To: design team
Subject: kick-off, end-taping gantry for solar modules

Module makers need the two short ends of each glass-glass module wrapped in tape before lamination. By hand this is slow and crooked, and the loose glass gets chipped. We will build an inline gantry machine that does it, 30 a year.

**What it handles**
- Modules 1,040 x 2,090 x 6 mm, 27 kg, not yet laminated, arriving long edge first at 950 mm above the floor.
- Tape 25 mm wide on a 76 mm core, centred on the edge and folded round it.

**Targets**
- 200 modules an hour.
- Tape within 1 mm of its line.
- No more than 100 N down on the glass while taping.
- Heads reach the ends of glass 1,700 to 2,090 mm long. Holding parts for shorter sizes can follow as a kit.
- The table stands 700 N.
- At most 2.6 m along the line, 4.0 m across it, 2.0 m high and 1,800 kg.
- 380 V three-phase, 6 kW; air at 0.6 MPa; clean indoor hall, continuous shifts.
- Where modules pass in and out, hands must not reach driven parts (ISO 13857).
- An operator changes a tape roll from outside, without tools, in two minutes.

**Money and shop**
Build cost should stay under EUR 60,000. We are a small machine builder. Tooling for the whole type is capped at EUR 15,000, and two fitters assemble each machine.

**Design reasoning**

**Two ends, 18 seconds**

200 modules an hour is 18 s each. I allow 3.1 s to square and lift the glass, 4.1 s to tape, and about 5 s to change modules (1.6 m at 0.49 m/s, a creep onto the stops, and lowering the lift). That makes 12.2 s with both ends taped together. A single head adds another 4.1 s and a 2.1 m crossing at 1 m/s: 18.4 s before any allowance for acceleration. It would also need a half-turn swivel, because folding tape down an edge makes the head handed. So I use two bridges, each with its own head, the rear one a mirror image.

Fixed bridges would suit one glass length only, so both bridges drive across the line (Y). Each has 1,880 mm of stroke. The strokes overlap, so a distance switch stops the bridges 500 mm apart and buffers meet at 420 mm. X needs 1,040 mm of edge plus a 75 mm tape tail, and I give it 1,160 mm.

The vertical column hangs beside its beam. It is 537 mm tall with its servo. Standing on the carriage at 1,609 mm, it would reach 2,146 mm and break the height limit.

**Holding loose glass still**

Four toothed belts carry the module on polyethylene strips. At 700 N and a friction of 0.3 they need 210 N x 0.067 m = 14 N m, and the gearmotor gives 35.

A camera that corrects each head would cost more than pushing the glass square. A dog ducks under the arriving module, rights itself behind it and pushes it onto two stop wheels; two end wheels centre it, and a pop-up pusher stands at each long edge. The dog's axis is limited to 150 N, against 79 N of friction under 27 kg.

Eight suction cups then lift the glass 25 mm off the belts. Four 40 mm cylinders give 3 kN. A rubber-faced rest backs each taped end 17 mm inside the edge, leaving room for the wheel that works underneath.

**Pressing without a force loop**

A screw axis could press with its torque limited, but its friction would blur the force. I hang each head on its ball nut by four shoulder screws with 10 mm of free lift. Set down half way, the head rests on the glass with its own weight: about 8 kg, so 80 N. The 400 W Z servo can pull 715 N, and its brake holds the head when power fails.

On the head, a rubber-tyred brass wheel lays the tape, with vacuum holding the tape's back. A flanged acetal roller turns it down the edge, and a soft grooved wheel tucks it under. Two springs press that wheel on with 47 N. The sticky side meets one roller, so that one is PTFE. A hardened O1 blade cuts at the glass corner.

**One belt axis, five times**

At 1 m/s, a ball screw of 20 mm lead turns at 3,000 rpm. A 25 mm screw two metres long whirls at roughly 1,000. Belts suit the long axes.

Bought-in linear axes would eat the cost aim, so I draw one 80 x 86 mm aluminium section and use it in three lengths for all five: two along Y, two on the bridges, one under the glass. That is 10.3 m a machine, enough to justify a die. The lane and column sections are extruded too. Injection moulds or die-casting dies would use up the tooling cap for 30 machines a year.

All five use AT10 belts on 20-tooth pulleys (200 mm a turn) and a 20 mm rail. Five 750 W servos drive them: two on the right Y module, one on each bridge and one under the glass. X has a 5:1 reducer and gives 340 N, peak 1,010. Carriage, column and head weigh about 25 kg; an emergency stop at 20 m/s² takes 500 N. Y has 10:1 and gives 680 N, peak 2,020. A whole bridge is about 72 kg and takes 1,440 N.

Driving a bridge from one side would twist it on its slider. Even at a gentle 2 m/s² the far side's 46 kg pulls 92 N on a 1.54 m lever: 141 N m on two blocks 80 mm apart. A 25 mm cross shaft therefore drives both sides. At peak it carries about 41 N m, and its couplings stand 60.

**Base, guards and processes**

A 20 mm steel bed plate over the footprint would weigh 1,160 kg and break the mass limit with everything else on it. The base is welded from 80 mm tube in S235, about 670 kg. Welding pulls it out of line, so the pads under the Y axes are faced together afterwards.

Beams, bearers and lift bars are slotted 6063 profiles, sawn and bolted, so the fitters can shift things without drilling. Housings and sliders are milled from 6061. Each end housing is two identical halves, one turned over, which saves a setup. The shafts of the conveyor and the belt axes are C45. Guards are 2 mm sheet, laser cut and folded, with 5 mm polycarbonate windows.

Modules pass a 20 mm slot, for which the standard asks 120 mm to anything driven. The infeed belt turns only 72 mm inside the wall, so lips carry the slot's mouth outward.

**Leads and service**

The cabinet sits under the rear of the base. An energy chain along the right side serves each bridge, and a second one on the bridge serves its carriage. Valves ride on the carriages, which keeps hoses short.

Each end wall has a locked hatch, 500 x 300 mm. The bridge drives up to it, and the roll pulls off an O-ring on the reel. The conveyor belts have pin joints, so a belt changes without stripping its lane.

Assembly starts with the base, cabinet and lift. Then come lanes and squaring axis, the Y modules with their shafts, the bridges with columns, heads and chains, then the guards, and last the outfeed roller outside them. Column and head are set plumb, then reamed and pinned.

**Check against the brief**

- Output: 12.2 s planned against 18 s; to be tested.
- Tape within 1 mm: to be tested. The column hangs off a single rail, so its sway is the first thing to measure.
- Force on the glass: about 80 N against 100, to be confirmed by weighing a head.
- Glass length: reach met from 1,700 to 2,090 mm. The ends lie 850 to 1,045 mm from the middle; the tape wheels reach 1,230 at the front and 1,430 at the rear. The kit for short glass is not designed.
- 700 N: met by the belt drive and lift; lane deflection to be tested.
- Size: met at 2.32 x 3.64 m and 1.82 m high, over roller, stop buttons and hoods.
- Mass: 1,500 kg estimated against 1,800; to be weighed.
- Supply: air met; the cylinders are sized for 0.6 MPa. Voltage open: the servo drives take 220 V, so the buyer must confirm a neutral, or a transformer must be added. The motors' shaft ratings and the 24 V supply add up to 5.6 kW before losses, so 6 kW relies on the axes not all working at full load together; to be measured.
- Continuous shifts: not shown. The life of rails, belts, cylinders and tape rollers has to be worked out for 4,800 modules a day.
- Module openings: met as drawn, with 130 mm from slot to belt at the infeed and 170 at the outfeed. Above 20 mm of slot the standard asks 850, so the infeed slot needs a smaller nominal height, with its tolerance below 20.
- Roll change: outside and without tools, met by layout; two minutes to be tested.
- Two fitters: not shown; hours and lifting gear are to be planned.
- Cost and tooling: not costed; parts and dies must be priced before release. The shared axis section, stock profiles, catalogue drives and lack of moulds serve them.

Weak spots still open:

- The cell is open on top. At the end of its travel the front bridge's servo passes 70 mm behind the front wall and about 120 mm below its top, so a hand over the wall can reach it. This needs a top screen or another safeguard before release.
- Near both ends of X a head runs under a Y module, and only the controller keeps it low there. Switches for head height and X position, wired together to stop both X and Z there, must be added.
- The lift may rise only with both heads up, which is also a controller interlock. Its four valves must be double-solenoid ones, which stay put when the heads come down to tape, with their raising coils wired through a head-up switch on each column.

design.py (build123d, millimetres) builds the pieces and their assembly, and ends with product, the parts list, where each made piece names the folder of its shop programs. Part 1 of 6:

FILE: design.py
"""Twin-bridge taping gantry for solar modules: belt conveyor, lift, aligners and two X-Y-Z tape heads in a guarded cell."""
import math

from build123d import *


X, Y, Z = Vector(1, 0, 0), Vector(0, 1, 0), Vector(0, 0, 1)
BOTH = (-1, 1)

# Screws to ISO 4762 and ISO 7380, clearance holes to ISO 273
PITCH = {3: 0.5, 4: 0.7, 5: 0.8, 6: 1, 8: 1.25, 10: 1.5, 13.16: 1.337, 20: 2.5}
TAP_DRILL = {3: 2.5, 4: 3.3, 5: 4.2, 6: 5, 8: 6.8, 10: 8.5, 13.16: 11.8, 20: 17.5}
CLEAR = {3: 3.4, 4: 4.5, 5: 5.5, 6: 6.6, 8: 9, 10: 11}
CAP_HEAD = {3: (5.5, 2.5), 4: (7, 3), 5: (8.5, 4), 6: (10, 5), 8: (13, 6), 10: (16, 8)}  # across, key
BUTTON_HEAD = {4: (7.6, 2.2, 2.5), 5: (9.5, 2.75, 3), 6: (10.5, 3.3, 4)}  # across, high, key
COUNTERBORE = {4: (8, 4.5), 5: (9.5, 5.5), 6: (11, 6.5), 8: (14.5, 9)}  # across, deep
BEARINGS = {6000: (10, 15.1, 26, 8), 6001: (12, 17.1, 28, 8), 6003: (17, 22.8, 35, 10)}  # bore, inner ring, outside, width
LEAD_IN = 0.5
CLINCH_HOLE, CLINCH_SHANK, CLINCH_HEAD = 6.4, 1.9, (8.7, 2.3)  # self-clinching nuts M5 for sheet
RIVET_NUT = {5: (7, 12, 7), 6: (9, 14, 8), 8: (11, 16, 10)}  # for thin tube walls: hole, length, thread
GLAND_HOLE, GLAND_THREAD = 12.5, (12, 1.5)  # cable glands M12 x 1.5
PULLEY_SEAT, BEARING_SEAT = 20.02, 17.01  # m6, and k6 for the 6003 bearings
SHOULDER_SCREWS = {5: (20, 4, 8, 9, 4), 6: (40, 5, 9.5, 10, 4.5), 8: (16, 6, 9.5, 13, 5.5)}  # by shoulder: its length, thread, its length, head across, high

# Profiles of the 40 series, slot 8
CELL, SLOT, LIP, SLOT_DEPTH, PROFILE_CORE = 40, 8.2, 4.5, 12.2, 25

# Solar module, 144 half cells
GLASS_W, GLASS_L, GLASS_T, GLASS_X = 1040, 2090, 6, 45
WAFER, WAFER_PITCH, WAFER_T = (166, 83), (168, 84.7), 0.3
BELT_TOP = 950

# Welded base
LEFT, RIGHT, FRONT, REAR = -1090, 1050, -1580, 1880
MID_X, MID_Y = (LEFT + RIGHT) / 2, (FRONT + REAR) / 2
TUBE, TUBE_WALL, GIRDER_H, CROSS_H = 80, 5, 100, 60
SPAN_X, SPAN_Y = RIGHT - LEFT - 2 * TUBE, REAR - FRONT - 2 * TUBE
LEG_Z, LOW_TOP, RAIL_TOP, GIRDER_TOP = 100, 230, 700, 1202
PEDESTAL_TOP = 680
SOLE_T, PAD_T, SEAT_T = 20, 12, 15
FACING_STOCK = 3  # module pads and lift hangers are faced in line after welding
DECK = GIRDER_TOP + PAD_T

# Guards
GUARD_TOP, GUARD_FOOT, GUARD_T, GUARD_R, GUARD_LIP = 1700, 1000, 2, 2, 20
POST, POST_WALL = 50, 3
POST_H = GUARD_TOP - GUARD_T - GUARD_R - DECK
SIDE_BAY, END_BAY = 1200, 1000
SIDE_WING, END_WING = (REAR - FRONT - SIDE_BAY) / 2, (RIGHT - LEFT - END_BAY) / 2
PANEL_EDGE, PANEL_ROWS = 13, (1250, 1450, 1650)
PASS_OUT, PASS_Z, PASS_HALF = 60, (947, 967), 1294  # the modules pass a slot of 20, over 120 from all that is driven (ISO 13857)
PANE_Z, PANE_SILL, SILL, SILL_T = (150, GUARD_FOOT - 3), 920, 60, 5  # clear panes close the sides below that slot
LEG_ROWS, PANE_X = (190, 590, 905), (20, (SPAN_Y + TUBE) / 4, (SPAN_Y + TUBE) / 2)
WINDOW, WINDOW_T, WINDOW_R, WINDOW_LAP, WINDOW_Z, WINDOW_PITCH = (690, 410), 5, 35, 30, 1440, 1025
WING_WINDOW = (SIDE_BAY + SIDE_WING) / 2 - WINDOW_PITCH
WINDOW_SCREWS = [(s * 190, t * 190) for s in BOTH for t in BOTH] + [(s * 330, t * 90) for s in BOTH for t in BOTH]
SKIRT_Z, SKIRT_X = RAIL_TOP - TUBE / 2, (END_BAY + END_WING) / 2
STOP_BUTTON_AT, STOP_BUTTON_SCREWS = (400, 1040), [(-24, -24), (24, 24)]
HATCH, HATCH_Z, HATCH_LAP, HATCH_KNOB = (500, 300), 920, 20, 230  # tape rolls are changed through a hatch in each end wall
HINGE_X, HINGE_OUT, HINGE_Z, HINGE_LEAD = -275, 12, (HATCH_Z + 100, HATCH_Z - 100), -17
HINGE_SCREWS, LEAF_SCREWS = [(-35, -18), (-35, 18)], [(35, -18), (35, 18)]
LOCK_AT, LOCK_SCREWS, TONGUE_SCREWS, LOCK_L = (225, 840), [(55, 0), (110, 0)], [(0, -14), (0, 14)], 125  # a guard lock keeps each hatch shut until all axes stand

# Conveyor
LANE_MID, LANE_PITCH = -15, 480
LANES = [LANE_MID + k * LANE_PITCH for k in (-1.5, -0.5, 0.5, 1.5)]
LANE_Z, LANE_H, LANE_L = 785, 140, 1682
LANE_SLOTS = (LANE_Z + 80, LANE_Z + 120)
T10_PITCH, T10_TEETH, T10_W, T10_TOOTH, LANE_PULLEY_W, PULLEY_X = 10, 42, 32, 2.5, 36, 910
T10_R = T10_PITCH * T10_TEETH / (2 * math.pi)
SHAFT_Z = BELT_TOP - 1 - T10_R
LANE_PULLEY = [(131.7, 0), (131.7, LANE_PULLEY_W)]
DRIVE_PULLEY_BORE, LANE_KEYWAY = [(20, 0), (20, LANE_PULLEY_W)], (6, 12.8)
IDLER_PULLEY_BORE = [(34.98, 0), (34.98, 10), (31, 10), (31, 26), (34.98, 26), (34.98, LANE_PULLEY_W)]  # N7, for the turning rings of two 6003 bearings
IDLER_SLOT, JOURNAL_L = 10, 10  # the axle's journals slide in the cheeks, and a jack screw lies in each slot
LANE_AXLE = [(IDLER_SLOT - 0.2, -JOURNAL_L), (IDLER_SLOT - 0.2, 0), (BEARING_SEAT, 0), (BEARING_SEAT, 12), (21, 12), (21, 28), (BEARING_SEAT, 28), (BEARING_SEAT, CELL),
             (IDLER_SLOT - 0.2, CELL), (IDLER_SLOT - 0.2, CELL + JOURNAL_L)]
CHEEK_SPACER = [(14, 0), (14, CELL)]
CHEEK_T, CHEEK_X, CHEEK_Z, CHEEK_R = 10, (775, 982), (790, 937), 30
CHEEK_SCREWS = [(x, z) for x in (786, 832) for z in LANE_SLOTS]
CHEEK_TIE, STRIP_SCREW_X, STRIP_SEAT, STRIP_LIP = (855, 830), -800, 10, 2
UCFL_BOLTS, UCFL_ANGLE, UCFL_FLANGE, UCFL_GRUB = 90, 30, 12, 29  # UCFL204
UCFL_HOLES = [(s * UCFL_BOLTS / 2 * math.cos(math.radians(UCFL_ANGLE)), s * UCFL_BOLTS / 2 * math.sin(math.radians(UCFL_ANGLE))) for s in BOTH]
SHAFT_D, SHAFT_Y = 20, (-800, 835)
GEARBOX_KEY_Y, GEARBOX_W = 790, 100
SHAFT_KEYS = [y - SHAFT_Y[0] for y in (*LANES, GEARBOX_KEY_Y)]
BEARER_X, BEARER_L = 738, 1962
BEARER_Z = LANE_Z - 2 * CELL
SEAT_Y = [LANE_MID + s * 935 for s in BOTH]
SHOE, SHOE_T, SHOE_OUT = (200, 100), 10, 24
SHOE_SCREWS = [(s * 88, t * 38) for s in BOTH for t in BOTH]
SHOE_JACKS = [(s * 88, t * 16) for s in BOTH for t in BOTH]
SHOE_BOLTS = [(-SHOE_OUT + s * CELL / 2, 0) for s in BOTH]
ANGLE_T, ANGLE_R, ANGLE_W = 5, 7, 70
LANE_ANGLE = [(78, ANGLE_T / 2), (ANGLE_T / 2, ANGLE_T / 2), (ANGLE_T / 2, 135)]
LANE_ANGLE_FOOT = [(s * CELL / 2, y) for s in BOTH for y in (36, 64)]
LANE_ANGLE_SIDE = [(0, LANE_SLOTS[0] - LANE_Z)] + [(s * CELL / 2, LANE_SLOTS[1] - LANE_Z) for s in BOTH]
TIE_X, TIE_W, TIE_T, TIE_R, TIE_Z = (-570, 655), 84, 2, 2, 876
TIE_HALF = (LANE_PITCH - CELL - TIE_T) / 2
LANE_TIE = [(-TIE_HALF, 44), (-TIE_HALF, 0), (TIE_HALF, 0), (TIE_HALF, 44)]
ARRIVAL_X = (-440, -240)  # the first switch slows the module to 50 mm/s for the stops
ROLLER_X, ROLLER_D, ROLLER_L, ROLLER_BAR_Z, ROLLER_STAND_Y = -1150, 70, 2560, 860, 950
ROLLER_Z, ROLLER_STAND_Z = BELT_TOP - ROLLER_D / 2, (SKIRT_Z - 25, ROLLER_BAR_Z + 2)
PLATE_T = 10

LIFT_X, LIFT_HALF, LIFT_L, LIFT_Z, LIFT_STROKE, LIFT_OUT = 15, 620, 2400, 686, 50, 25
YOKE_W, YOKE_T, YOKE_Y, LIFT_CYLINDER_X = 60, 20, (480, 855), 400
CUP_X, CUP_H, G14 = 300, 24, 13.16
CUP_STEM = [(22, 0), (22, BELT_TOP - CUP_H - LIFT_Z)]
CUP_PORT, PUSH_IN_L, LIFT_SCREW_Z = 30, 14, LIFT_Z - LIFT_OUT - YOKE_T - 35
YOKES = sorted(y for s in BOTH for y in (LANE_MID + s * YOKE_Y[0], s * YOKE_Y[1]))
# A rubber-faced rest rises with the cups and backs each taped edge, 17 inside it and clear of the tuck wheel
REST, REST_Y, REST_STRIP_T, REST_ARM_X = (GLASS_W - 20, 20, 30), GLASS_L / 2 - 27, 3, 465
REST_Z, REST_ARM_SCREWS = BELT_TOP - REST_STRIP_T - REST[2] / 2, [(s * REST_ARM_X, t * 18) for s in BOTH for t in BOTH]
HANGER, CROSS_Y = (120, 110), 559
DISC_X, DISC_Z, DISC_Y, DISC_ROD_Y = -562, BELT_TOP - 25, (-930, -1028, -1126), (-1165, -912)
DISC_ROD = [(10, 0), (10, DISC_ROD_Y[1] - DISC_ROD_Y[0])]
DISC, DISC_BORE = [(50, 0), (50, 8), (18, 8), (18, 14)], [(10.1, 0), (10.1, 14)]
DISC_POST = [(78, ANGLE_T / 2), (ANGLE_T / 2, ANGLE_T / 2), (ANGLE_T / 2, DISC_Z - LIFT_Z - CELL + 12)]

# Aligners. Guided cylinders by bore: wide, thick, body less stroke, gap, tool plate, half the screw pitch, screw, guide rod
GUIDED = {10: (42, 20, 30, 3, 8, 7, 3, 6), 20: (83, 36, 37, 6, 10, 14, 5, 12), 25: (93, 42, 38, 6, 10, 17, 6, 16),
          32: (112, 48, 38, 6, 12, 20, 6, 20), 40: (120, 54, 44, 6, 12, 22, 8, 16)}
GUIDED_HOLES = 17  # from the rod end
POP_STROKE, PUSH_STROKE, END_STROKE, CUT_STROKE = 25, 50, 100, 20
WHEEL_D, WHEEL_H, WHEEL_Z = 40, 16, 945
ALIGNER_WHEEL, ALIGNER_WHEEL_BORE = [(WHEEL_D, 0), (WHEEL_D, WHEEL_H - 0.3)], [(8.1, 0), (8.1, WHEEL_H - 0.3)]
STOP_X, STOP_REACH, STOP_ARM_T, STOP_BOLT_X = GLASS_X - (GLASS_W + WHEEL_D) / 2, 128, 15, -60  # each stop wheel stands on the axis of its cylinder
PUSHER_X, PUSHER_Z, PUSHER_OUT, PUSHER_PLATE_T, PUSHER_BOLT_X = 572, 887, 36, 15, -96
CENTRE_X, CENTRE_HALF, CENTRE_L, CENTRE_Z = 38, 31, 2900, 743
CENTRE_BOLTS = [(s * CENTRE_HALF, y) for s in BOTH for y in (55, 92)]
ALIGNER_POST, ALIGNER_BOLTS = (50, 20), [(s * CENTRE_HALF, y) for s in BOTH for y in (-80, 34)]
ALIGNER_RISER, ALIGNER_RISER_SCREWS = (50, (-63, GUIDED_HOLES), (0, 100)), [(0, -48), (0, 2)]  # it brings the cylinder's axis to 36 under the glass
ALIGNER_Z = CENTRE_Z + CELL + PLATE_T + ALIGNER_RISER[2][1] + GUIDED[25][1] / 2
CYLINDERS = {"Lift": (40, LIFT_STROKE, 2400), "Stop": (32, POP_STROKE, 1700), "Pop-up": (20, POP_STROKE, 750), "Pusher": (20, PUSH_STROKE, 950),
             "Aligner": (25, END_STROKE, 1900), "Cutter": (10, CUT_STROKE, 150)}  # bore, stroke, grams

# Belt modules, 80 x 86
MODULE_W, MODULE_H, WEB_TOP, THROAT = 80, 86, 24, 29
RAIL_SEAT, SEAT_STOCK = (-10, 11), 1  # the rail's seat is milled, with a shoulder to lay it against
AXIS_H = MODULE_H / 2
PORTS = [(s * 34.5, AXIS_H + t * 33) for s in BOTH for t in BOTH]
HOUSING_L, HOUSING_AXIS, POCKET_R, POCKET_HALF = 85, 42, 36, 26
HOUSING_TIE, HOUSING_DOWEL = (76, 23), (76, 35)
AT10_TEETH, AT10_W, AT10_R, AT10_BACK, BELT_LANE = 20, 16, 30.9, 2, 11
FEED = 10 * AT10_TEETH
BAND_W, BAND_T, BAND_SCREW = 38, 0.8, (12, 10)
BUSH_D, BUSH_THROW, BUSH_H = 9, 1.5, 3  # two eccentric bushes draw each band to 1200 N, at which the longest sags 2.2 of the 5 over the clamps
TENSION_Y = 7
SLIDER_L, SLIDER_W, SLIDER_Z, SLIDER_FLOOR, SLIDER_TOP, WING = 176, 56, 54, 66, 96, (96, 8)
WING_SCREWS, WING_DOWELS = [(s * 25, t * 24) for s in BOTH for t in BOTH], [(0, -24), (0, 24)]
BLOCK_X, JAW_X, JAW_T, JAW_RIBS, CAP_X, CAP_TOP = 40, (10, 56, 87), 4, 8, (53, 91), 81
JACK_X, JACK_Z, JACK_TRAVEL = 59, 90.5, 10  # jack screws draw both clamps toward the wings: 20 in all, of which 6 stretch a side belt to 550 N
CLAMP_X, CLAMP_SCREWS = 72.5, [(s * 4, t * 24) for s in BOTH for t in BOTH]
SWITCH_Z, SWITCH_T, SWITCH_PAST = 68, 12, 9
FLAG_Y = (MODULE_W + SWITCH_T) / 2  # a steel screw head passes 1.25 over the limit switches and trips them 3 past the range
BUFFER, BUFFER_GAP = (40, 50, 8, 12), 5  # across, long, stud, its length; met 5 past the range, it has 24 of stroke or more before metal meets
BUFFER_OUT, BRACKET_LEG, BRACKET_FOOT, BRACKET_BOLTS = 40, 12, (100, 13), (30, 58, 86)
BUFFER_STEM, END_BUFFER_AT = [(20, 0), (20, 110)], (26, 117)
SHAFT_COVER_SCREWS = [(58, AXIS_H + s * 20) for s in BOTH]
SHAFT_COVER = [(4, 4), (4, MODULE_H - 4), (HOUSING_L - GUARD_T / 2, MODULE_H - 4), (HOUSING_L - GUARD_T / 2, 4)]
# Profile rails by size: rail height, waist, hole, head, sink, height over the block, gap, block width, length, holes along, across, thread, its depth
RAILS = {20: (17.5, 14.6, 6, 9.5, 8.5, 30, 4.6, 44, 77.5, 36, 32, 5, 6), 15: (15, 11, 4.5, 7.5, 5.3, 28, 4.3, 34, 61.4, 26, 26, 4, 5)}
RAIL_PITCH, RAIL_SHORT = 60, 10
MODULE_L = {"Side": 2990, "Bridge": 1410, "Under": 1530}
MODULE_FEET = {"Side": (-1400, -850, -100, 100, 850, 1400), "Bridge": (-620, -5, 585), "Under": (-647, 647)}
FOOT_SCREWS = [(-10, -15), (10, 15)]
PULLEY_SHAFT = [(BEARING_SEAT, -37), (BEARING_SEAT, -POCKET_HALF), (PULLEY_SEAT, -POCKET_HALF), (PULLEY_SEAT, POCKET_HALF),
                (BEARING_SEAT, POCKET_HALF), (BEARING_SEAT, 37), (16, 37), (16, 66)]
THROUGH_SHAFT = [(16, -66), (16, -37), *PULLEY_SHAFT]
STUB_KEY = 53
IDLER_AXLE = [(PULLEY_SEAT, -POCKET_HALF), (PULLEY_SEAT, POCKET_HALF)]
REDUCER_L, REDUCER_JOINT, REDUCER_PILOT = 90, 55, 40
REDUCER_SCREWS, REDUCER_CLAMP = [(s * 18.4, t * 18.4) for s in BOTH for t in BOTH], [(-15, 19)]
# Servo flanges: pilot, half the screw pitch, screw, shaft, its length, key
SERVO = {80: (70, 31.8, 6, 19, 35, 6), 60: (50, 24.75, 5, 14, 30, 5)}
SERVO_FLANGE_T, SERVO_SOCKET, AXIS_SERVO, Z_SERVO, FEED_SERVO = 8, 12, (80, 115), (60, 150), (60, 110)
SERVO_SOCKETS = (50, 16, 84)  # for power, encoder and brake, from the motor's back
X_RATIO, Y_RATIO = 5, 10

# Y axes
GANTRY_Y, BRIDGE_GAP, BRIDGES = 100, 1000, {"front": -1, "rear": 1}
SIDE_X, GIRDER_OUT = (-838, 698), 130
PAD = (-32, 235, 60)
Y_TRAVEL = (-865, 1015)
CROSS_SHAFT_D, CROSS_SHAFT_L, COUPLING_D, COUPLING_L, COUPLING_HUB = 25, SIDE_X[1] - SIDE_X[0] - 182, 55, 78, 30
COUPLING_SCREWS, COUPLING_SEAT = [(-20, z) for z in (12, COUPLING_L - 12)], 7
CHAIN_W, CHAIN_H, CHAIN_PITCH, CHAIN_SIDE, CHAIN_WEB, CHAIN_EAR, CHAIN_BAY = 95, 50, 56, 10, 6, 30, 25.4
CHAIN_SCREWS = [(0, -22), (0, 22)]
Y_CHAIN_X, Y_CHAIN_Z, Y_CHAIN_R, Y_CHAIN_END, Y_CHAIN_FIXED, Y_CHAIN_LINKS = 862, 1250, 110, 75, 125, 24
Y_TRAY_W, Y_TRAY_Y, Y_TRAY_SCREW, TRAY_T, TRAY_R = 150, (5, 1460), 56, 3, 3
TRAY_SPACER = (12, 2.5, Y_CHAIN_Z - DECK - TRAY_T)  # across, wall, long
Y_TRAY = [(s * (Y_TRAY_W - TRAY_T) / 2, z) for s, z in ((-1, 0), (-1, Y_CHAIN_Z - DECK - TRAY_T / 2), (1, Y_CHAIN_Z - DECK - TRAY_T / 2), (1, 0))]

# Squaring axis under the glass. Its dog ducks under an arriving module, rights itself behind it and pushes it onto both stops
UNDER_Y, UNDER_TRAVEL, CARRIER_HALF, CARRIER_T = 90, 460, 38, 30
DOG_AT, DOG_FINGER, DOG_TOP, DOG_R, DOG_TAIL, DOG_STOP = (105, 19), (-10, 2), 60, 5, (60, -10, 16), 50
DOG_CROWN, DOG_ROOM = (DOG_R - DOG_FINGER[1], DOG_TOP - DOG_R), BELT_TOP - LANE_Z - SLIDER_TOP - DOG_AT[1]
DOG_TIP = math.degrees(math.acos((DOG_ROOM - DOG_R) / math.hypot(*DOG_CROWN)) - math.atan2(*DOG_CROWN))
DOG_PIN = (DOG_AT[0] + DOG_STOP, DOG_AT[1] + DOG_TAIL[1] - 3)
UNDER_ANGLE = [(ANGLE_T / 2, -75), (ANGLE_T / 2, -ANGLE_T / 2), (80, -ANGLE_T / 2)]

# Bridge; y counts from the middle of its beam toward the column
BEAM_X, BEAM_Z, BEAM_H = (-815, 805), 1348, 120
BEAM_SLOTS = [BEAM_Z + CELL * (k + 0.5) for k in range(3)]
BEAM_TOP = BEAM_Z + BEAM_H
FOOT_Z, FOOT_X = DECK + SLIDER_TOP, (-35, 80)
FOOT_LOW = [(x, (FOOT_Z + BEAM_Z) / 2) for x in (-10, 62)]
FOOT_HIGH = [(x, z) for x in (42, 90) for z in BEAM_SLOTS[:2]]
RISER_W, RISER_T = 62, 25
RISER_STOPS = [(s * 20, -(MODULE_W + CAP_HEAD[5][0]) / 2) for s in BOTH]  # the module is laid against these screws' heads
X_MODULE_Z, X_MODULE_X, CARRIAGE_X, X_TRAVEL = BEAM_TOP + RISER_T, -65, {"front": -40, "rear": 255}, (-670, 490)
SLIDER_X, GAP_SWITCH_X = 25, 700  # the slider lies so far right of the carriage's middle
X_CHAIN_Y, X_CHAIN_Z, X_CHAIN_R, X_CHAIN_END, X_CHAIN_FIXED, X_CHAIN_LINKS = -120, 1393, 80, 12, 455, 26
X_CHAIN_LYING = 10  # links that never leave the tray
X_TRAY_X, X_TRAY_BOLTS = (-684, 492), (-525, -175, 175, 525)
X_TRAY = [(-CELL - TRAY_T / 2, BEAM_SLOTS[0] - 14), (-CELL - TRAY_T / 2, X_CHAIN_Z - TRAY_T / 2), (-174, X_CHAIN_Z - TRAY_T / 2), (-174, X_CHAIN_Z - 17)]
DUCT_X, DUCT_Y, DUCT, DUCT_WALL, STRAP_X, STRAP_T = (-650, 520), -80, (40, 20), 3, 495, 10
DUCT_STRIP, DUCT_STRIP_Y, DUCT_STRIP_SCREWS = (190, 12, (0, 2)), -13, (-87, -52, 52, 87)
Y_ARM_BOLT_X, Y_ARM_HALF = 748, 88
Y_ARM_TOP = Y_CHAIN_Z + 2 * Y_CHAIN_R + CHAIN_H + CHAIN_WEB
Y_ARM = [(733, BEAM_TOP + ANGLE_T / 2), (785, BEAM_TOP + ANGLE_T / 2), (785, Y_ARM_TOP + ANGLE_T / 2), (900, Y_ARM_TOP + ANGLE_T / 2)]
SLIDER_RANGE = {"Side": (Y_TRAVEL[0] - BRIDGE_GAP / 2, BRIDGE_GAP / 2 - Y_TRAVEL[0]), "Bridge": [x - X_MODULE_X for x in X_TRAVEL],
                "Under": [s * UNDER_TRAVEL - GLASS_X for s in BOTH]}
SWITCH_X = {kind: (low - SWITCH_PAST, high + SWITCH_PAST) for kind, (low, high) in SLIDER_RANGE.items()}

# Carriage; x counts from its middle
SADDLE_Z, SADDLE_T, TOWER_HALF, SADDLE_FRONT = X_MODULE_Z + SLIDER_TOP, 20, 95, -45
SADDLE_TOP, SADDLE_MID = SADDLE_Z + SADDLE_T, SADDLE_Z + SADDLE_T / 2
BACK_Y, BACK_T, BACK_Z = 132, 12, (1060, 1620)
BACK_WINDOWS = [(-68, 1560), (-22, 1504), (40, 1504)]
TOWER_Y, TOWER_Z = 55, (1430, 1812)
TOWER_SCREW_Y, TOWER_SCREW_Z, SADDLE_SCREW_X, SADDLE_DOWEL_X = (75, 110), (1450, 1510, 1570), (-40, 40), 70
TOWER_UNIT, TOWER_UNIT_SCREWS = (22, (56, 100), (1759, 1786)), [(66, 1772), (90, 1772)]
HOOD_T, HOOD_R = 1.5, 1.5
HOOD = [(TOWER_Y - 6, 1789), (TOWER_Y - 6, TOWER_Z[1] + HOOD_T / 2), (BACK_Y + 8, TOWER_Z[1] + HOOD_T / 2), (BACK_Y + 8, 1745)]
READOUT_Z, READOUT_H, READOUT_PITCH, READOUT, READOUT_SCREW_Y = 1735, 46, 39, 27, (96, 113)
READOUT_PANEL = [(s * (TOWER_HALF - HOOD_T / 2), y) for s, y in ((-1, 122), (-1, TOWER_Y + HOOD_T / 2), (1, TOWER_Y + HOOD_T / 2), (1, 122))]
MANIFOLD_X, MANIFOLD_H, MANIFOLD_SCREWS, VALVE_Z = 61, 60, (8, 38), (14, 32, 50)
X_ARM_W, X_ARM_T, X_ARM_SCREWS = 50, 6, [(X_CHAIN_END - 8, -33), (X_CHAIN_END + 6, -14)]

# Column, x from its middle
COLUMN_X, COLUMN_HALF, COLUMN_Z, COLUMN_FRONT, COLUMN_FLOOR = -22, 72, (1055, 1340), 65, 122
COLUMN_RAIL_X, COLUMN_RAIL_L, COLUMN_SEAT, SCREW_Y, SCREW_LEAD = 43, 280, 107, 100, 10
COLUMN_PORTS = [(s * 61, 122) for s in BOTH]
COLUMN_BOLTS, COLUMN_DOWEL_Z, COLUMN_LAND = [(s * COLUMN_RAIL_X, z) for s in BOTH for z in (1107, 1227, 1287)], 1167, COLUMN_SEAT - 2
TOE_T, CROWN_T, LANTERN_H = 15, 25, 62
COVER_W, COVER_T = 112, 2
COVER_SCREWS = [(s * 44, z) for s in BOTH for z in (COLUMN_Z[0] - TOE_T / 2, COLUMN_Z[1] + CROWN_T / 2)]
Z_SLIDER_Z, Z_SLIDER_Y, Z_TRAVEL = 1137, (67, 79), (-16, 120)
HEAD_SCREWS = [(s * 62, Z_SLIDER_Z + t * 32) for s in BOTH for t in BOTH]
HEAD_DOWELS = [(x, Z_SLIDER_Z) for x, _ in HEAD_SCREWS[::2]]
NUT_BLOCK_Z, NUT_D = (1110, 1155), 28
FLOAT = 10  # the head hangs on its nut with so much free lift; set down half way, it rides on the glass with its own weight, about 80 N
Z_FLAG, Z_SWITCH_Y = (-COLUMN_HALF - SWITCH_T / 2, 1072.5), 88
Z_SWITCH_Z = [Z_FLAG[1] + end + s * SWITCH_PAST for s, end in zip(BOTH, Z_TRAVEL)]
Z_BUFFER, Z_BUFFER_Y = (15, 15, 4, 8), 73
Z_STOPS = [end + s * BUFFER_GAP for s, end in zip(BOTH, Z_TRAVEL)]  # there the slider meets its buffers
Z_SLIDER_ENDS = [z - s * Z_BUFFER[1] - stop for s, z, stop in zip(BOTH, COLUMN_Z, Z_STOPS)]
NUT_BLOCK_SCREWS = [(s * 19, z) for s in BOTH for z in (1117, 1132)]
NUT_SCREWS = [(s * 13.4, t * 13.4) for s in BOTH for t in BOTH]

# Tape head, x from the column's middle
HEAD_Y, HEAD_BACK, HEAD_X, HEAD_Z = 50, 60, (-147, 230), (976, 1181)
STANDOFF_L, WASHER_T, THROTTLE_Z = 35, 1.2, 1137
HEAD_FRONT = HEAD_Y - STANDOFF_L
TAPE_Y = 32
PRESS_BITE = 0.3  # the head's weight squeezes the press tyre so far
PRESS_AT, PRESS_D, REEL_AT, FOLD_AT, EAR_AT, TUCK_AT = (106, 1012 - PRESS_BITE), 80, (-129, 1047), (154, 982.5), (56, 1028), (212, 22)
FEED_TEETH, FEED_BELT_C, FEED_ANGLE, FEED_BELT_Y, FEED_GRUB = (30, 20), 112.2, 67, 75, -10.5  # T5 belt of 70 teeth
FEED_MOTOR_AT = (PRESS_AT[0] + FEED_BELT_C * math.cos(math.radians(FEED_ANGLE)), PRESS_AT[1] + FEED_BELT_C * math.sin(math.radians(FEED_ANGLE)))
FEED_SLOT, NUT_PLATE_T = 4, 5  # the feed servo slides along its belt to tighten it
PLUG_SCREWS, CHEEK_HOLE = [(s * 62, 1040) for s in BOTH], (27, 3)
STANDOFF, STANDOFF_BORE = [(9.9, 0), (9.9, STANDOFF_L)], [(5.5, 0), (5.5, STANDOFF_L)]
# A small servo behind the plate keeps 3 N in the tape and winds it back after each cut: flange, length, pilot, shaft, its length
REEL_MOTOR, REEL_GAP, REEL_GRUB = (42, 95, 22, 8, 35), 3.5, 8
REEL_MOTOR_SCREWS = [(21.9, 0), (0, 21.9), (0, -21.9), (-21.9, 0)]  # 31 square, on its corner; the last lies off the plate
ROLL_CORE, ROLL_D, ROLL_Z = 76, 88, (2, 27)  # a 3 inch core, which pulls off toward the hatch; a full roll is 120 across
REEL = [(ROLL_D, 0), (ROLL_D, ROLL_Z[0]), (ROLL_CORE - 0.3, ROLL_Z[0]), (ROLL_CORE - 0.3, 29)]
REEL_BORE = [(REEL_MOTOR[3], 0), (REEL_MOTOR[3], 20), (28, 20), (28, REEL[-1][1])]
REEL_GROOVE, GRIP_RING = (72, 14.5, 18), 2.5  # an O-ring, squeezed by a fifth, grips the roll's core
NIP_D, NIP_ANGLE, NIP_BITE = 16, 210, 0.3  # this roller lays the tape onto the press wheel
NIP_AT = tuple(c + ((PRESS_D + NIP_D) / 2 - NIP_BITE) * f(math.radians(NIP_ANGLE)) for c, f in zip(PRESS_AT, (math.cos, math.sin)))
NIP_ROLLER = [(NIP_D, 0), (NIP_D, 34.4)]
NIP_BORE, NIP_BUSH = [(12, z) for _, z in NIP_ROLLER], (10, 12.04, 15)  # it turns on two pressed sleeve bushes of ISO 3547 size: bore, outside, long
PRESS_WHEEL, PRESS_WHEEL_BORE, PRESS_Y = [(74, 0), (74, 28)], [(12, 0), (12, 28)], HEAD_FRONT + 2
# Vacuum holds the tape's back on the press wheel from the nip to the press point; a shoe on a foam pad feeds the wheel's channels
SUCTION_R, SUCTION_COUNT, SUCTION_ARC, SUCTION_SHOE_T, SUCTION_PAD_T = 31.5, 18, (205, 65), 3, 3
SUCTION_PORT = tuple(c + SUCTION_R * f(math.radians(225)) for c, f in zip(PRESS_AT, (math.cos, math.sin)))
WHEEL_BEARING_SEAT = 25.98  # N7, for a 6000 bearing
WHEEL_SHAFT = [(10.01, -14), (10.01, 0), (12.04, 0), (12.04, STANDOFF_L), (10.01, STANDOFF_L), (10.01, 67)]
FOLD_ROLLER, ROLLER_BORE = [(20, 0), (20, 19.4), (30, 20.6), (30, 34.4)], [(10, 0), (10, 34.4)]  # its flange turns the tape down the edge
TUCK_WHEEL, TUCK_GROOVE, TUCK_Z = [(22, 0), (22, 19.8)], (17, 2, 16), 960
TUCK_WHEEL_BORE = [(13.5, 0), (13.5, 4.1), (8.1, 4.1), (8.1, TUCK_WHEEL[1][1])]  # it turns on a hardened shoulder screw, whose head is sunk in it
TUCK_TYRE_BORE = [(16.5, 0), (16.5, 7)]
TUCK_TYRE = [(40, 0), (40, 2.6), (32, 4.6), (24.6, 4.6), (24.6, 7)]  # two face each other: their soft groove pinches the tape onto an edge of 6
TUCK_HOLDER, TUCK_SLIDE = ((191, 233), (5, HEAD_Y), (980, 994)), 4  # two springs press its wheel on the edge with 47 N, and follow it 2 each way
TUCK_SPRING = {"wire": 0.9, "outer": 8.5, "active_coils": 5, "free_length": 20, "fitted_length": 14}
TUCK_SPRING_Y = HEAD_Y - SHOULDER_SCREWS[6][0]
TAPE_GUIDE = ((-54, 45), (HEAD_FRONT, HEAD_Y), (1011, 1021))
SENSOR_BLOCK = ((-147, -95), (HEAD_FRONT, HEAD_Y), (1113, 1160))
TUCK_SCREWS, GUIDE_SCREWS, SENSOR_SCREWS, THROTTLE_SCREWS = [(199, 987), (225, 987)], [(-39, 1016), (30, 1016)], [(-137, 1136), (-105, 1136)], [(222, 1122), (222, 1152)]
ROD_CLAMP, ROD_AT, ROD_SCREWS = ((-1, 33), (22, HEAD_Y), (1033, 1085)), (-42, 1042), [(7, 1074), (25, 1074)]
GUIDE_ROD = [(10, 0), (10, 112)]
CUTTER_AT, CUTTER_TILT, BLADE_T, BLADE_L, BLADE_BEVEL = (219, 1080), 10, 1.5, 55, 25
BLADE_W, BLADE_POINT, BLADE_HOLES, TAPE_TAIL = 32, 6, (4, 12), 75  # the blade passes the glass's corner, its counter-edge, when the press wheel is so far beyond
CUT_WAY = Vector(-math.sin(math.radians(CUTTER_TILT)), 0, -math.cos(math.radians(CUTTER_TILT)))
CUT_ACROSS = CUT_WAY.cross(Y)
CUTTER_SCREWS = [(CUTTER_AT[0] + p.X, CUTTER_AT[1] + p.Z) for p in (CUT_WAY * (GUIDED[10][2] + CUT_STROKE - GUIDED_HOLES) + CUT_ACROSS * (s * GUIDED[10][5]) for s in BOTH)]
BELT_COVER_X, BELT_COVER_SCREWS = (80, 204), (102, 182)
BELT_COVER = [(HEAD_Y - 2, HEAD_Z[1] + HOOD_T / 2), (125, HEAD_Z[1] + HOOD_T / 2), (125, HEAD_Z[0] + 5)]

# Control cabinet under the rear of the base
CABINET, CABINET_WALL = (1300, 400, 380), 3
CABINET_FEET = [(s * 610, t * 160) for s in BOTH for t in BOTH]
VENT, FAN_AT, OUTLET_AT, EARTH_STUD_X, EARTH_LUG_X = 92, (-480, 110), (480, 270), 560, -760
# What hangs on its back wall: places along x, then wide, deep, high
SWITCHGEAR = {"Servo drive": ([-540 + 60 * k for k in range(9)], (50, 170, 160)), "Inverter": ([20], (70, 130, 150)),
              "Motion controller": ([140], (130, 90, 100)), "Safety relay": ([245], (45, 115, 100)),
              "Power supply": ([320], (63, 114, 125)), "Mains filter": ([395], (50, 85, 160)),
              "Breaker bank": ([495], (125, 75, 190)), "Fuse module": ([600], (45, 115, 100))}
ENTRY_PLATE, ENTRY_PITCH, ENTRY_SCREWS = (1200, 80, 5), 14, [(290 * k, t * 33) for k in range(-2, 3) for t in BOTH]
MAIN_SWITCH_Y, MAIN_SWITCH = 90, (120, 90, 150)  # outside, on its left wall
AIR_GEAR = {"Air service unit": (110, (110, 70, 190)), "Valve terminal": (-30, (130, 60, 110)), "Vacuum ejector": (-140, (40, 60, 120))}
APRON_Z, APRON_W = (152, 628), {"Front": RIGHT - LEFT, "Rear": (RIGHT - LEFT - CABINET[0]) / 2 - 3}  # those at the rear close the cell up to the cabinet
HANDLE_X, HANDLE_D = (CABINET[0] + MAIN_SWITCH[1]) / 2, 60  # the handles of main switch and air valve stand out through them


# Features, for use inside a BuildPart

def block(xs, ys, zs, mode=Mode.ADD):
    """A box between two values on each axis; a single value is a width about the origin."""
    spans = [sorted(s) if isinstance(s, (tuple, list)) else (-s / 2, s / 2) for s in (xs, ys, zs)]
    with Locations(tuple((a + b) / 2 for a, b in spans)):
        Box(*(b - a for a, b in spans), mode=mode)


def boss(d, points, way, length, mode=Mode.ADD):
    with Locations(*(Plane(p, z_dir=way).location for p in points)):
        Cylinder(d / 2, length, align=(Align.CENTER, Align.CENTER, Align.MIN), mode=mode)


def disc(d, z0, z1, mode=Mode.ADD):
    boss(d, [(0, 0, z0)], Z, z1 - z0, mode)


def drilled(d, points, way, depth):
    boss(d, points, way, depth, Mode.SUBTRACT)


def tapped(size, points, way, depth):
    """A blind thread, with its tap drill three pitches deeper."""
    drilled(size, points, way, depth)
    drilled(TAP_DRILL[size], points, way, depth + 3 * PITCH[size])


def counterbored(size, points, way, through, sink=None):
    drilled(CLEAR[size], points, way, through)
    drilled(COUNTERBORE[size][0], points, way, sink or COUNTERBORE[size][1])


def seat(d, point, way, depth):
    """A bored seat with its lead-in."""
    drilled(d, [point], way, depth)
    with Locations(Plane(point, z_dir=way).location):
        Cone(d / 2 + LEAD_IN, d / 2, LEAD_IN, align=(Align.CENTER, Align.CENTER, Align.MIN), mode=Mode.SUBTRACT)


def groove(root, z0, z1):
    revolve(outline(Plane.XZ, [(root / 2, z0), (root, z0), (root, z1), (root / 2, z1)]), Axis.Z, mode=Mode.SUBTRACT)


def keyseat(shaft, width, length, places):
    """Seats for DIN 6885 keys on the +x side of a shaft along z."""
    with BuildSketch(Plane.YZ.offset(shaft / 2 - width / 2 - 0.5)) as seats:
        with Locations(*((0, z) for z in places)):
            SlotOverall(length, width, rotation=90)
    extrude(seats.sketch, width, mode=Mode.SUBTRACT)


def on_x(x, points):
    return [(x, y, z) for y, z in points]


def on_y(y, points):
    return [(x, y, z) for x, z in points]


def on_z(z, points):
    return [(x, y, z) for x, y in points]


def about(centre, points):
    return [(centre[0] + u, centre[1] + v) for u, v in points]


def square(half_u, half_v=None):
    return [(s * half_u, t * (half_v or half_u)) for s in BOTH for t in BOTH]


def middle(span):
    return (span[0] + span[1]) / 2


def pair(half, v=0):
    return [(s * half, v) for s in BOTH]


# Sketches

def outline(plane, corners):
    """A plate's outline; a corner's third number is its radius."""
    with BuildSketch() as plate:
        with BuildLine():
            Polyline(*(c[:2] for c in corners), close=True)
        make_face()
        for u, v, r in (c for c in corners if len(c) == 3):
            fillet(plate.vertices().sort_by_distance((u, v, 0))[0], r)
    return plane * plate.sketch


def folded(plane, path, thickness, radius):
    """The section of bent sheet about its middle line."""
    points = [Vector(*p) for p in path]
    ways = [(b - a).normalized() for a, b in zip(points, points[1:])]
    sides = []
    for side in BOTH:
        normals = [Z.cross(w) * (side * thickness / 2) for w in ways]
        bends = [(p + m + n, radius + thickness * (a.cross(b).Z * side < 0)) for p, m, n, a, b in zip(points[1:], normals, normals[1:], ways, ways[1:])]
        start, end = points[0] + normals[0], points[-1] + normals[-1]
        sides.append([(start.X, start.Y), *((p.X, p.Y, r) for p, r in bends), (end.X, end.Y)])
    return outline(plane, sides[0] + sides[1][::-1])


def chamfered(steps, sign=1):
    """A turned contour of (diameter, z) with a lead-in at both ends; sign -1 for a bore."""
    (d0, z0), (d1, z1) = steps[0], steps[-1]
    return [(d0 - sign * 2 * LEAD_IN, z0), (d0, z0 + LEAD_IN), *steps[1:-1], (d1, z1 - LEAD_IN), (d1 - sign * 2 * LEAD_IN, z1)]


def half_section(outer, bore=None):
    inner = chamfered(bore, -1) if bore else [(0, outer[0][1]), (0, outer[-1][1])]
    return outline(Plane.XZ, [(d / 2, z) for d, z in chamfered(outer) + inner[::-1]])


def tube_section(plane, wide, high, wall=TUBE_WALL):
    with BuildSketch(plane) as tube:
        RectangleRounded(wide, high, 2 * wall)
        RectangleRounded(wide - 2 * wall, high - 2 * wall, wall, mode=Mode.SUBTRACT)
    return tube.sketch


def t_slots(places):
    """Slots for slot-8 nuts, inside a BuildSketch: (u, v, the angle by which the mouth is turned from +v)."""
    half = [(SLOT / 2, 1), (SLOT / 2, -LIP), (10, -LIP), (10, -7.5), (5.3, -SLOT_DEPTH)]
    with Locations(*(Location((u, v), angle) for u, v, angle in places)):
        Polygon(*[(-u, v) for u, v in half], *half[::-1], align=None, mode=Mode.SUBTRACT)


def profile_section(plane, across, high):
    """A slotted profile, so many 40 mm cells across and high."""
    us, vs = ([CELL * (k - (n - 1) / 2) for k in range(n)] for n in (across, high))
    w, h = across * CELL, high * CELL
    with BuildSketch() as section:
        RectangleRounded(w, h, 3)
        t_slots([(u, s * h / 2, 90 - s * 90) for u in us for s in BOTH] + [(s * w / 2, v, -s * 90) for v in vs for s in BOTH])
        with GridLocations(CELL, CELL, across, high):
            Circle(TAP_DRILL[8] / 2, mode=Mode.SUBTRACT)
        for v in vs[1:]:
            with Locations((0, v - CELL / 2)):
                Rectangle(w - 8, 13, mode=Mode.SUBTRACT)
        if across > 1:
            Rectangle(13, h - 8, mode=Mode.SUBTRACT)
            Rectangle(PROFILE_CORE, h - 32, mode=Mode.SUBTRACT)
    return plane * section.sketch


def lane_section():
    with BuildSketch() as section:
        RectangleRounded(CELL, LANE_H, 2, align=(Align.CENTER, Align.MIN))
        t_slots([(0, LANE_H, 0)] + [(s * CELL / 2, z - LANE_Z, -s * 90) for z in LANE_SLOTS for s in BOTH])
        with Locations((0, 33)):  # the belt returns through this hollow
            Rectangle(CELL - 6, 58, mode=Mode.SUBTRACT)
        with Locations((0, 100)):
            Rectangle(CELL - 8, 13, mode=Mode.SUBTRACT)
        with Locations(*((0, z - LANE_Z) for z in LANE_SLOTS)):
            Circle(TAP_DRILL[8] / 2, mode=Mode.SUBTRACT)
    return Plane.YZ * section.sketch


def wear_strip_section():
    top = BELT_TOP - 2 - T10_TOOTH - LANE_Z - LANE_H
    half = [(6.5, -8), (6.5, -LIP - 0.2), (3.9, -LIP - 0.2), (3.9, 0), (19.5, 0), (19.5, top + STRIP_LIP), (17, top + STRIP_LIP), (17, top)]
    return outline(Plane.YZ, half + [(-u, v) for u, v in half[::-1]])


def module_section():
    w = MODULE_W / 2
    half = [(w - 1, 0), (w, 1), (w, 18), (w - 3, 18), (w - 3, 22), (w, 22), (w, 46), (w - 1, 47), (w, 48), (w, MODULE_H - 2), (w - 2, MODULE_H),
            (THROAT, MODULE_H), (THROAT, 63), (w - 5, 57), (w - 5, 28), (w - 8, WEB_TOP + SEAT_STOCK)]
    with BuildSketch() as section:
        Polygon(*half, *[(-u, v) for u, v in half[::-1]], align=None)
        with Locations((0, 12)):  # tunnel for the returning belts
            Rectangle(54, 8, mode=Mode.SUBTRACT)
        with Locations(*PORTS):
            Circle(TAP_DRILL[5] / 2, mode=Mode.SUBTRACT)
    return Plane.YZ * section.sketch


def column_section():
    half = [(COLUMN_HALF, BACK_Y), (COLUMN_HALF, COLUMN_FRONT), (COLUMN_HALF - 4, COLUMN_FRONT), (COLUMN_HALF - 4, 82), (COLUMN_HALF - 7, 114), (COLUMN_RAIL_X + 8, 114),
            (COLUMN_RAIL_X + 8, COLUMN_LAND), (COLUMN_RAIL_X - 10, COLUMN_LAND), (COLUMN_RAIL_X - 10, COLUMN_FLOOR)]
    with BuildSketch() as section:
        Polygon(*[(-u, v) for u, v in half], *half[::-1], align=None)
        with Locations(*COLUMN_PORTS):
            Circle(TAP_DRILL[6] / 2, mode=Mode.SUBTRACT)
    return Plane.XY.offset(COLUMN_Z[0]) * section.sketch


def rail_holes(length):
    count = int((length - 20) // RAIL_PITCH) + 1
    return [RAIL_PITCH * (k - (count - 1) / 2) for k in range(count)]


def block_holes(size):
    return square(RAILS[size][9] / 2, RAILS[size][10] / 2)


# Welded base

def make_corner_leg():
    with BuildPart() as leg:
        extrude(tube_section(Plane.XY, TUBE, TUBE), GIRDER_TOP - LEG_Z)
        drilled(RIVET_NUT[6][0], [(0, -TUBE / 2, z - LEG_Z) for z in LEG_ROWS], Y, TUBE_WALL)
        drilled(RIVET_NUT[6][0], [(-TUBE / 2, 0, z - LEG_Z) for z in LEG_ROWS], X, TUBE_WALL)
    return leg.part


def make_middle_leg():
    with BuildPart() as leg:
        extrude(tube_section(Plane.XY, TUBE, TUBE), RAIL_TOP - TUBE - LEG_Z)
        drilled(RIVET_NUT[6][0], on_x(-TUBE / 2, pair(PANE_X[0], LEG_ROWS[0] - LEG_Z)), X, TUBE_WALL)
    return leg.part


def make_top_rail():
    with BuildPart() as rail:
        extrude(tube_section(Plane.XZ, TUBE, TUBE), SPAN_Y / 2, both=True)
        drilled(RIVET_NUT[8][0], [(-TUBE / 2, s * ROLLER_STAND_Y + t * CELL / 2, 0) for s in BOTH for t in BOTH], X, TUBE_WALL)
        drilled(RIVET_NUT[6][0], on_x(-TUBE / 2, pair(PANE_X[0]) + pair(PANE_X[1])), X, TUBE_WALL)
    return rail.part


def make_low_rail():
    with BuildPart() as rail:
        extrude(tube_section(Plane.XZ, TUBE, TUBE), (SPAN_Y - TUBE) / 4, both=True)
        drilled(RIVET_NUT[6][0], [(-TUBE / 2, 0, 0)], X, TUBE_WALL)
    return rail.part


def make_low_cross_tube():
    with BuildPart() as tube:
        extrude(tube_section(Plane.YZ, TUBE, TUBE), SPAN_X / 2, both=True)
        drilled(RIVET_NUT[8][0], on_z(TUBE / 2, pair(CABINET_FEET[0][0])), -Z, TUBE_WALL)
        drilled(RIVET_NUT[6][0], [(EARTH_LUG_X, 0, TUBE / 2)], -Z, TUBE_WALL)
        drilled(RIVET_NUT[6][0], on_y(TUBE / 2, pair(HANDLE_X)), -Y, TUBE_WALL)
    return tube.part


def make_end_rail():
    with BuildPart() as rail:
        extrude(tube_section(Plane.YZ, TUBE, TUBE), SPAN_X / 2, both=True)
        drilled(RIVET_NUT[6][0], [(x, -TUBE / 2, 0) for x in (-SKIRT_X, 0, SKIRT_X)], Y, TUBE_WALL)
    return rail.part


def make_cross_tube():
    with BuildPart() as tube:
        extrude(tube_section(Plane.YZ, TUBE, CROSS_H), (RIGHT - LEFT) / 2, both=True)
    return tube.part


def make_portal_beam():
    with BuildPart() as beam:
        extrude(tube_section(Plane.YZ, TUBE, GIRDER_H), SPAN_X / 2, both=True)
    return beam.part


def make_girder():
    with BuildPart() as girder:
        extrude(tube_section(Plane.XZ, TUBE, GIRDER_H), SPAN_Y / 2, both=True)
    return girder.part


def make_centre_stub():
    with BuildPart() as stub:
        extrude(tube_section(Plane.XY, TUBE, CROSS_H), CENTRE_Z - SEAT_T - LOW_TOP)
    return stub.part


def make_pedestal():
    with BuildPart() as pedestal:
        extrude(tube_section(Plane.XY, TUBE, TUBE), PEDESTAL_TOP - LOW_TOP)
    return pedestal.part


def make_sole_plate():
    with BuildPart() as plate:
        block(TUBE, TUBE, (0, SOLE_T))
        fillet(plate.edges().filter_by(Axis.Z), 2 * TUBE_WALL)
        drilled(20, [(0, 0, 0)], Z, SOLE_T)
    return plate.part


def make_post_plate():
    with BuildPart() as plate:
        block(TUBE, TUBE, (0, PAD_T))
        fillet(plate.edges().filter_by(Axis.Z), 2 * POST_WALL)
    return plate.part


def make_module_pad():
    with BuildPart() as pad:
        block(PAD[:2], PAD[2], (0, PAD_T))
        fillet(pad.edges().filter_by(Axis.Z), 3)
        drilled(7.5, [(-v, u, 0) for u, v in FOOT_SCREWS], Z, PAD_T)
        drilled(6, on_z(0, about((Y_CHAIN_X - SIDE_X[1], 0), pair(Y_TRAY_SCREW))), Z, PAD_T)
    return pad.part


def post_arm(length):
    with BuildPart() as arm:
        block((0, length), POST + 10, (0, PAD_T))
        fillet(arm.edges().filter_by(Axis.Z), 3)
    return arm.part


def make_left_post_arm():
    return post_arm(SIDE_X[0] - GIRDER_OUT + 30 - LEFT)


def make_right_post_arm():
    return post_arm(RIGHT - SIDE_X[1] - GIRDER_OUT + 30)


def make_bearer_seat():
    with BuildPart() as pad:
        block(*SHOE, (0, SEAT_T))
        fillet(pad.edges().filter_by(Axis.Z), 5)
        drilled(8, on_z(0, SHOE_SCREWS), Z, SEAT_T)
        drilled(18, on_z(0, SHOE_BOLTS), Z, SEAT_T)  # room for the heads under the shoe
    return pad.part


def make_centre_seat():
    with BuildPart() as pad:
        block(110, (-40, 106), (0, SEAT_T))
        fillet(pad.edges().filter_by(Axis.Z), 5)
        drilled(CLEAR[8], on_z(0, CENTRE_BOLTS), Z, SEAT_T)
    return pad.part


def make_lift_hanger():
    with BuildPart() as plate:
        block(HANGER[0], (0, PAD_T), (25 - HANGER[1], 25))
        fillet(plate.edges().filter_by(Axis.Y), 5)
        drilled(8, on_y(0, pair(GUIDED[40][5])), Y, PAD_T)
    return plate.part


# Guards: a panel's inner face lies on y = 0, the cell toward +y

def make_guard_post():
    with BuildPart() as post:
        extrude(tube_section(Plane.XY, POST, POST, POST_WALL), POST_H)
        drilled(RIVET_NUT[6][0], [(s * PANEL_EDGE, -POST / 2, z - DECK) for s in BOTH for z in PANEL_ROWS], Y, POST_WALL)
    return post.part

def make_corner_post():
    with BuildPart() as post:
        extrude(tube_section(Plane.XY, POST, POST, POST_WALL), POST_H)
        drilled(RIVET_NUT[6][0], [(0, -POST / 2, z - DECK) for z in PANEL_ROWS], Y, POST_WALL)
        drilled(RIVET_NUT[6][0], [(-POST / 2, 0, z - DECK) for z in PANEL_ROWS], X, POST_WALL)
    return post.part


# wide, lower edge, the window's middle, the end that meets a corner post; the front wall is the rear one over again
PANELS = {"Side panel": (SIDE_BAY, GUARD_FOOT, 0, 0),
          "Left side wing": (SIDE_WING, GUARD_FOOT, WING_WINDOW, -1),
          "Right side wing": (SIDE_WING, GUARD_FOOT, -WING_WINDOW, 1),
          "End panel": (END_BAY, SKIRT_Z - 30, 0, 0),
          "Left end wing": (END_WING, SKIRT_Z - 30, None, -1),
          "Right end wing": (END_WING, SKIRT_Z - 30, None, 1)}
STOP_PANELS = ("End panel", "Left side wing")
PANE_SCREWS = {"Middle leg": [(PANE_X[0], LEG_ROWS[0])], "Low rail": [(PANE_X[1], LEG_ROWS[0])],
               "Top rail": [(x, SKIRT_Z) for x in PANE_X[:2]], "Corner leg": [(PANE_X[2], z) for z in LEG_ROWS[::2]]}
SILL_SCREWS, PANE_BOLT = [(x, LEG_ROWS[2]) for x in PANE_X[:2]], (PANE_X[0], ROLLER_BAR_Z + CELL / 2)


def at_hinges(points):
    return [p for z in HINGE_Z for p in about((HINGE_X, z), points)]


def panel_path(name):
    foot, top = PANELS[name][1] + GUARD_T / 2, GUARD_TOP - GUARD_T / 2
    lip = [(GUARD_T / 2 - PASS_OUT, z) for z in (PASS_Z[1], foot)] if PANELS[name][1] == GUARD_FOOT else [(-GUARD_LIP, foot)]
    return [*lip, (-GUARD_T / 2, foot), (-GUARD_T / 2, top), (POST, top)]


def panel_screws(name):
    wide, foot, _, corner = PANELS[name]
    columns = [s * (wide / 2 - (POST / 2 if s == corner else PANEL_EDGE)) for s in BOTH]
    return [(x, z) for x in columns for z in PANEL_ROWS] + [(0, SKIRT_Z)] * (foot < SKIRT_Z)


def guard_panel(name):
    wide, _, window, corner = PANELS[name]
    with BuildPart() as panel:
        extrude(folded(Plane.YZ, panel_path(name), GUARD_T, GUARD_R), wide / 2 - 0.5, both=True)
        drilled(7.5, on_y(0, panel_screws(name)), -Y, GUARD_T)
        if "end wing" in name:  # the side wall's top flange covers the corner
            block((corner * (wide / 2 - POST - 1), corner * wide), 4 * POST, (GUARD_TOP - 8, GUARD_TOP), Mode.SUBTRACT)
        if window is not None:
            with BuildSketch(Plane.XZ), Locations((window, WINDOW_Z)):
                RectangleRounded(WINDOW[0] - 2 * WINDOW_LAP, WINDOW[1] - 2 * WINDOW_LAP, WINDOW_R - 10)
            extrude(amount=GUARD_T, mode=Mode.SUBTRACT)
            drilled(CLINCH_HOLE, on_y(0, about((window, WINDOW_Z), WINDOW_SCREWS)), -Y, GUARD_T)
        if name in STOP_PANELS:
            drilled(CLINCH_HOLE, on_y(0, about(STOP_BUTTON_AT, STOP_BUTTON_SCREWS)), -Y, GUARD_T)
            drilled(GLAND_HOLE, on_y(0, [STOP_BUTTON_AT]), -Y, GUARD_T)
        if name == "End panel":
            with BuildSketch(Plane.XZ), Locations((0, HATCH_Z)):
                RectangleRounded(*HATCH, HATCH_LAP)
            extrude(amount=GUARD_T, mode=Mode.SUBTRACT)
            drilled(CLINCH_HOLE, on_y(0, at_hinges(HINGE_SCREWS) + about(LOCK_AT, LOCK_SCREWS)), -Y, GUARD_T)
            drilled(GLAND_HOLE, [(HINGE_X + HINGE_LEAD, 0, HINGE_Z[0])], -Y, GUARD_T)
    return panel.part


def make_hatch():
    with BuildPart() as hatch:
        with BuildSketch(Plane.XZ.offset(GUARD_T)), Locations((0, HATCH_Z)):
            RectangleRounded(HATCH[0] + 2 * HATCH_LAP, HATCH[1] + 2 * HATCH_LAP, HATCH_LAP)
        extrude(amount=GUARD_T)
        drilled(CLINCH_HOLE, on_y(-GUARD_T, at_hinges(LEAF_SCREWS) + about(LOCK_AT, TONGUE_SCREWS) + [(HATCH_KNOB, HATCH_Z)]), -Y, GUARD_T)
    return hatch.part


def make_side_panel():
    return guard_panel("Side panel")


def make_left_side_wing():
    return guard_panel("Left side wing")


def make_right_side_wing():
    return guard_panel("Right side wing")


def make_end_panel():
    return guard_panel("End panel")


def make_left_end_wing():
    return guard_panel("Left end wing")


def make_right_end_wing():
    return guard_panel("Right end wing")


def make_window():
    with BuildPart() as pane:
        block(WINDOW[0], (0, WINDOW_T), WINDOW[1])
        fillet(pane.edges().filter_by(Axis.Y), WINDOW_R)
        drilled(7, on_y(0, WINDOW_SCREWS), Y, WINDOW_T)  # room to grow with heat
    return pane.part


def pane_blank(notch):
    """Half a side's pane, from the middle leg to a corner; it rises where the modules' slot ends."""
    (low, high), end = PANE_Z, (REAR - FRONT) / 2 - 1
    extrude(outline(Plane.XZ, [(1, low), (end, low), (end, high), (PASS_HALF, high), *notch, (1, PANE_SILL)]), WINDOW_T / 2, both=True)
    drilled(7.5, on_y(-WINDOW_T / 2, [p for points in PANE_SCREWS.values() for p in points]), Y, WINDOW_T)


def make_infeed_pane():
    with BuildPart() as pane:
        pane_blank([(PASS_HALF, PANE_SILL, 6)])
        drilled(7.5, on_y(-WINDOW_T / 2, SILL_SCREWS), Y, WINDOW_T)
    return pane.part


def make_outfeed_pane():
    inner, floor = ROLLER_L / 2 - 4, ROLLER_BAR_Z - CELL - 6
    with BuildPart() as pane:  # the roller's cheek and stand pass through it
        pane_blank([(PASS_HALF, floor, 6), (inner, floor, 6), (inner, PANE_SILL)])
        with BuildSketch(Plane.XZ), Locations((ROLLER_STAND_Y, middle(ROLLER_STAND_Z))):
            RectangleRounded(2 * CELL + 6, ROLLER_STAND_Z[1] - ROLLER_STAND_Z[0] + 6, 8)
        extrude(amount=WINDOW_T, both=True, mode=Mode.SUBTRACT)
        drilled(CLEAR[8], on_y(-WINDOW_T / 2, [PANE_BOLT]), Y, WINDOW_T)
    return pane.part


def sill_section():
    return outline(Plane.YZ, [(0, 0), (SILL, 0), (SILL, SILL_T), (SILL_T, SILL_T), (SILL_T, SILL), (0, SILL)])


def make_infeed_sill():
    drop = PASS_Z[0] - LEG_ROWS[2]
    with BuildPart() as sill:
        extrude(sill_section(), (REAR - FRONT) / 2 - 1, both=True)
        drilled(6, on_y(0, pair(PANE_X[0], drop) + pair(PANE_X[1], drop)), Y, SILL_T)
        drilled(7.5, on_y(0, pair(PANE_X[2], drop)), Y, SILL_T)
    return sill.part


def apron_path():
    half = (APRON_Z[1] - APRON_Z[0] - GUARD_T) / 2
    return [(-GUARD_LIP, -half), (-GUARD_T / 2, -half), (-GUARD_T / 2, half), (-GUARD_LIP, half)]


def apron_screws(end):
    far = {"Front": RIGHT - LEFT - TUBE / 2, "Rear": (RIGHT - LEFT) / 2 - HANDLE_X}[end]
    return [(x, z - middle(APRON_Z)) for x in (TUBE / 2, far) for z in LEG_ROWS[:2]]


def apron(end):
    """x counts from the corner."""
    with BuildPart() as sheet:
        extrude(folded(Plane.YZ.offset(TUBE), apron_path(), GUARD_T, GUARD_R), min(APRON_W[end] - TUBE, SPAN_X), dir=X)
        block((0, APRON_W[end]), (-GUARD_T, 0), APRON_Z[1] - APRON_Z[0] - 20)  # flat ears lie on the legs
        drilled(7.5, on_y(0, apron_screws(end)), -Y, GUARD_T)
        if end == "Rear":
            drilled(HANDLE_D + 6, [((RIGHT - LEFT) / 2 - HANDLE_X, 0, 0)], -Y, GUARD_T)
    return sheet.part


def make_front_apron():
    return apron("Front")


def make_rear_apron():
    return apron("Rear")


# Conveyor

def make_bearer():
    with BuildPart() as bearer:
        extrude(profile_section(Plane.XZ, 2, 2), BEARER_L / 2, both=True)
    return bearer.part


def make_bearer_shoe():
    with BuildPart() as shoe:
        block(*SHOE, (0, SHOE_T))
        fillet(shoe.edges().filter_by(Axis.Z), 5)
        drilled(CLEAR[8], on_z(0, SHOE_SCREWS + SHOE_BOLTS), Z, SHOE_T)
        drilled(8, on_z(0, SHOE_JACKS), Z, SHOE_T)
    return shoe.part


def make_lane_beam():
    with BuildPart() as beam:
        extrude(lane_section(), LANE_L / 2, both=True)
        drilled(5, [(STRIP_SCREW_X, 0, LANE_H)], -Z, CELL)
    return beam.part


def make_wear_strip():
    with BuildPart() as strip:
        extrude(wear_strip_section(), LANE_L / 2, both=True)
        counterbored(5, [(STRIP_SCREW_X, 0, 30)], -Z, CELL, 30 - STRIP_SEAT)  # fast at one end, it grows with heat toward the other
    return strip.part


def cheek_blank():
    (x0, x1), (z0, z1) = CHEEK_X, CHEEK_Z
    extrude(outline(Plane.XZ, [(x0, z0, 3), (x1, z0, 8), (x1, z1, CHEEK_R), (x0, z1, 3)]), CHEEK_T / 2, both=True)
    drilled(CLEAR[8], on_y(-CHEEK_T / 2, CHEEK_SCREWS), Y, CHEEK_T)
    drilled(CLEAR[6], on_y(-CHEEK_T / 2, [CHEEK_TIE]), Y, CHEEK_T)


def make_drive_cheek():
    with BuildPart() as cheek:
        cheek_blank()
        with BuildSketch(Plane.XZ), Locations((PULLEY_X, SHAFT_Z + 50)):  # the shaft lifts out upward
            SlotCenterToCenter(100, 35, rotation=90)
        extrude(amount=CHEEK_T, both=True, mode=Mode.SUBTRACT)
        drilled(10, on_y(-CHEEK_T / 2, about((PULLEY_X, SHAFT_Z), UCFL_HOLES)), Y, CHEEK_T)
    return cheek.part
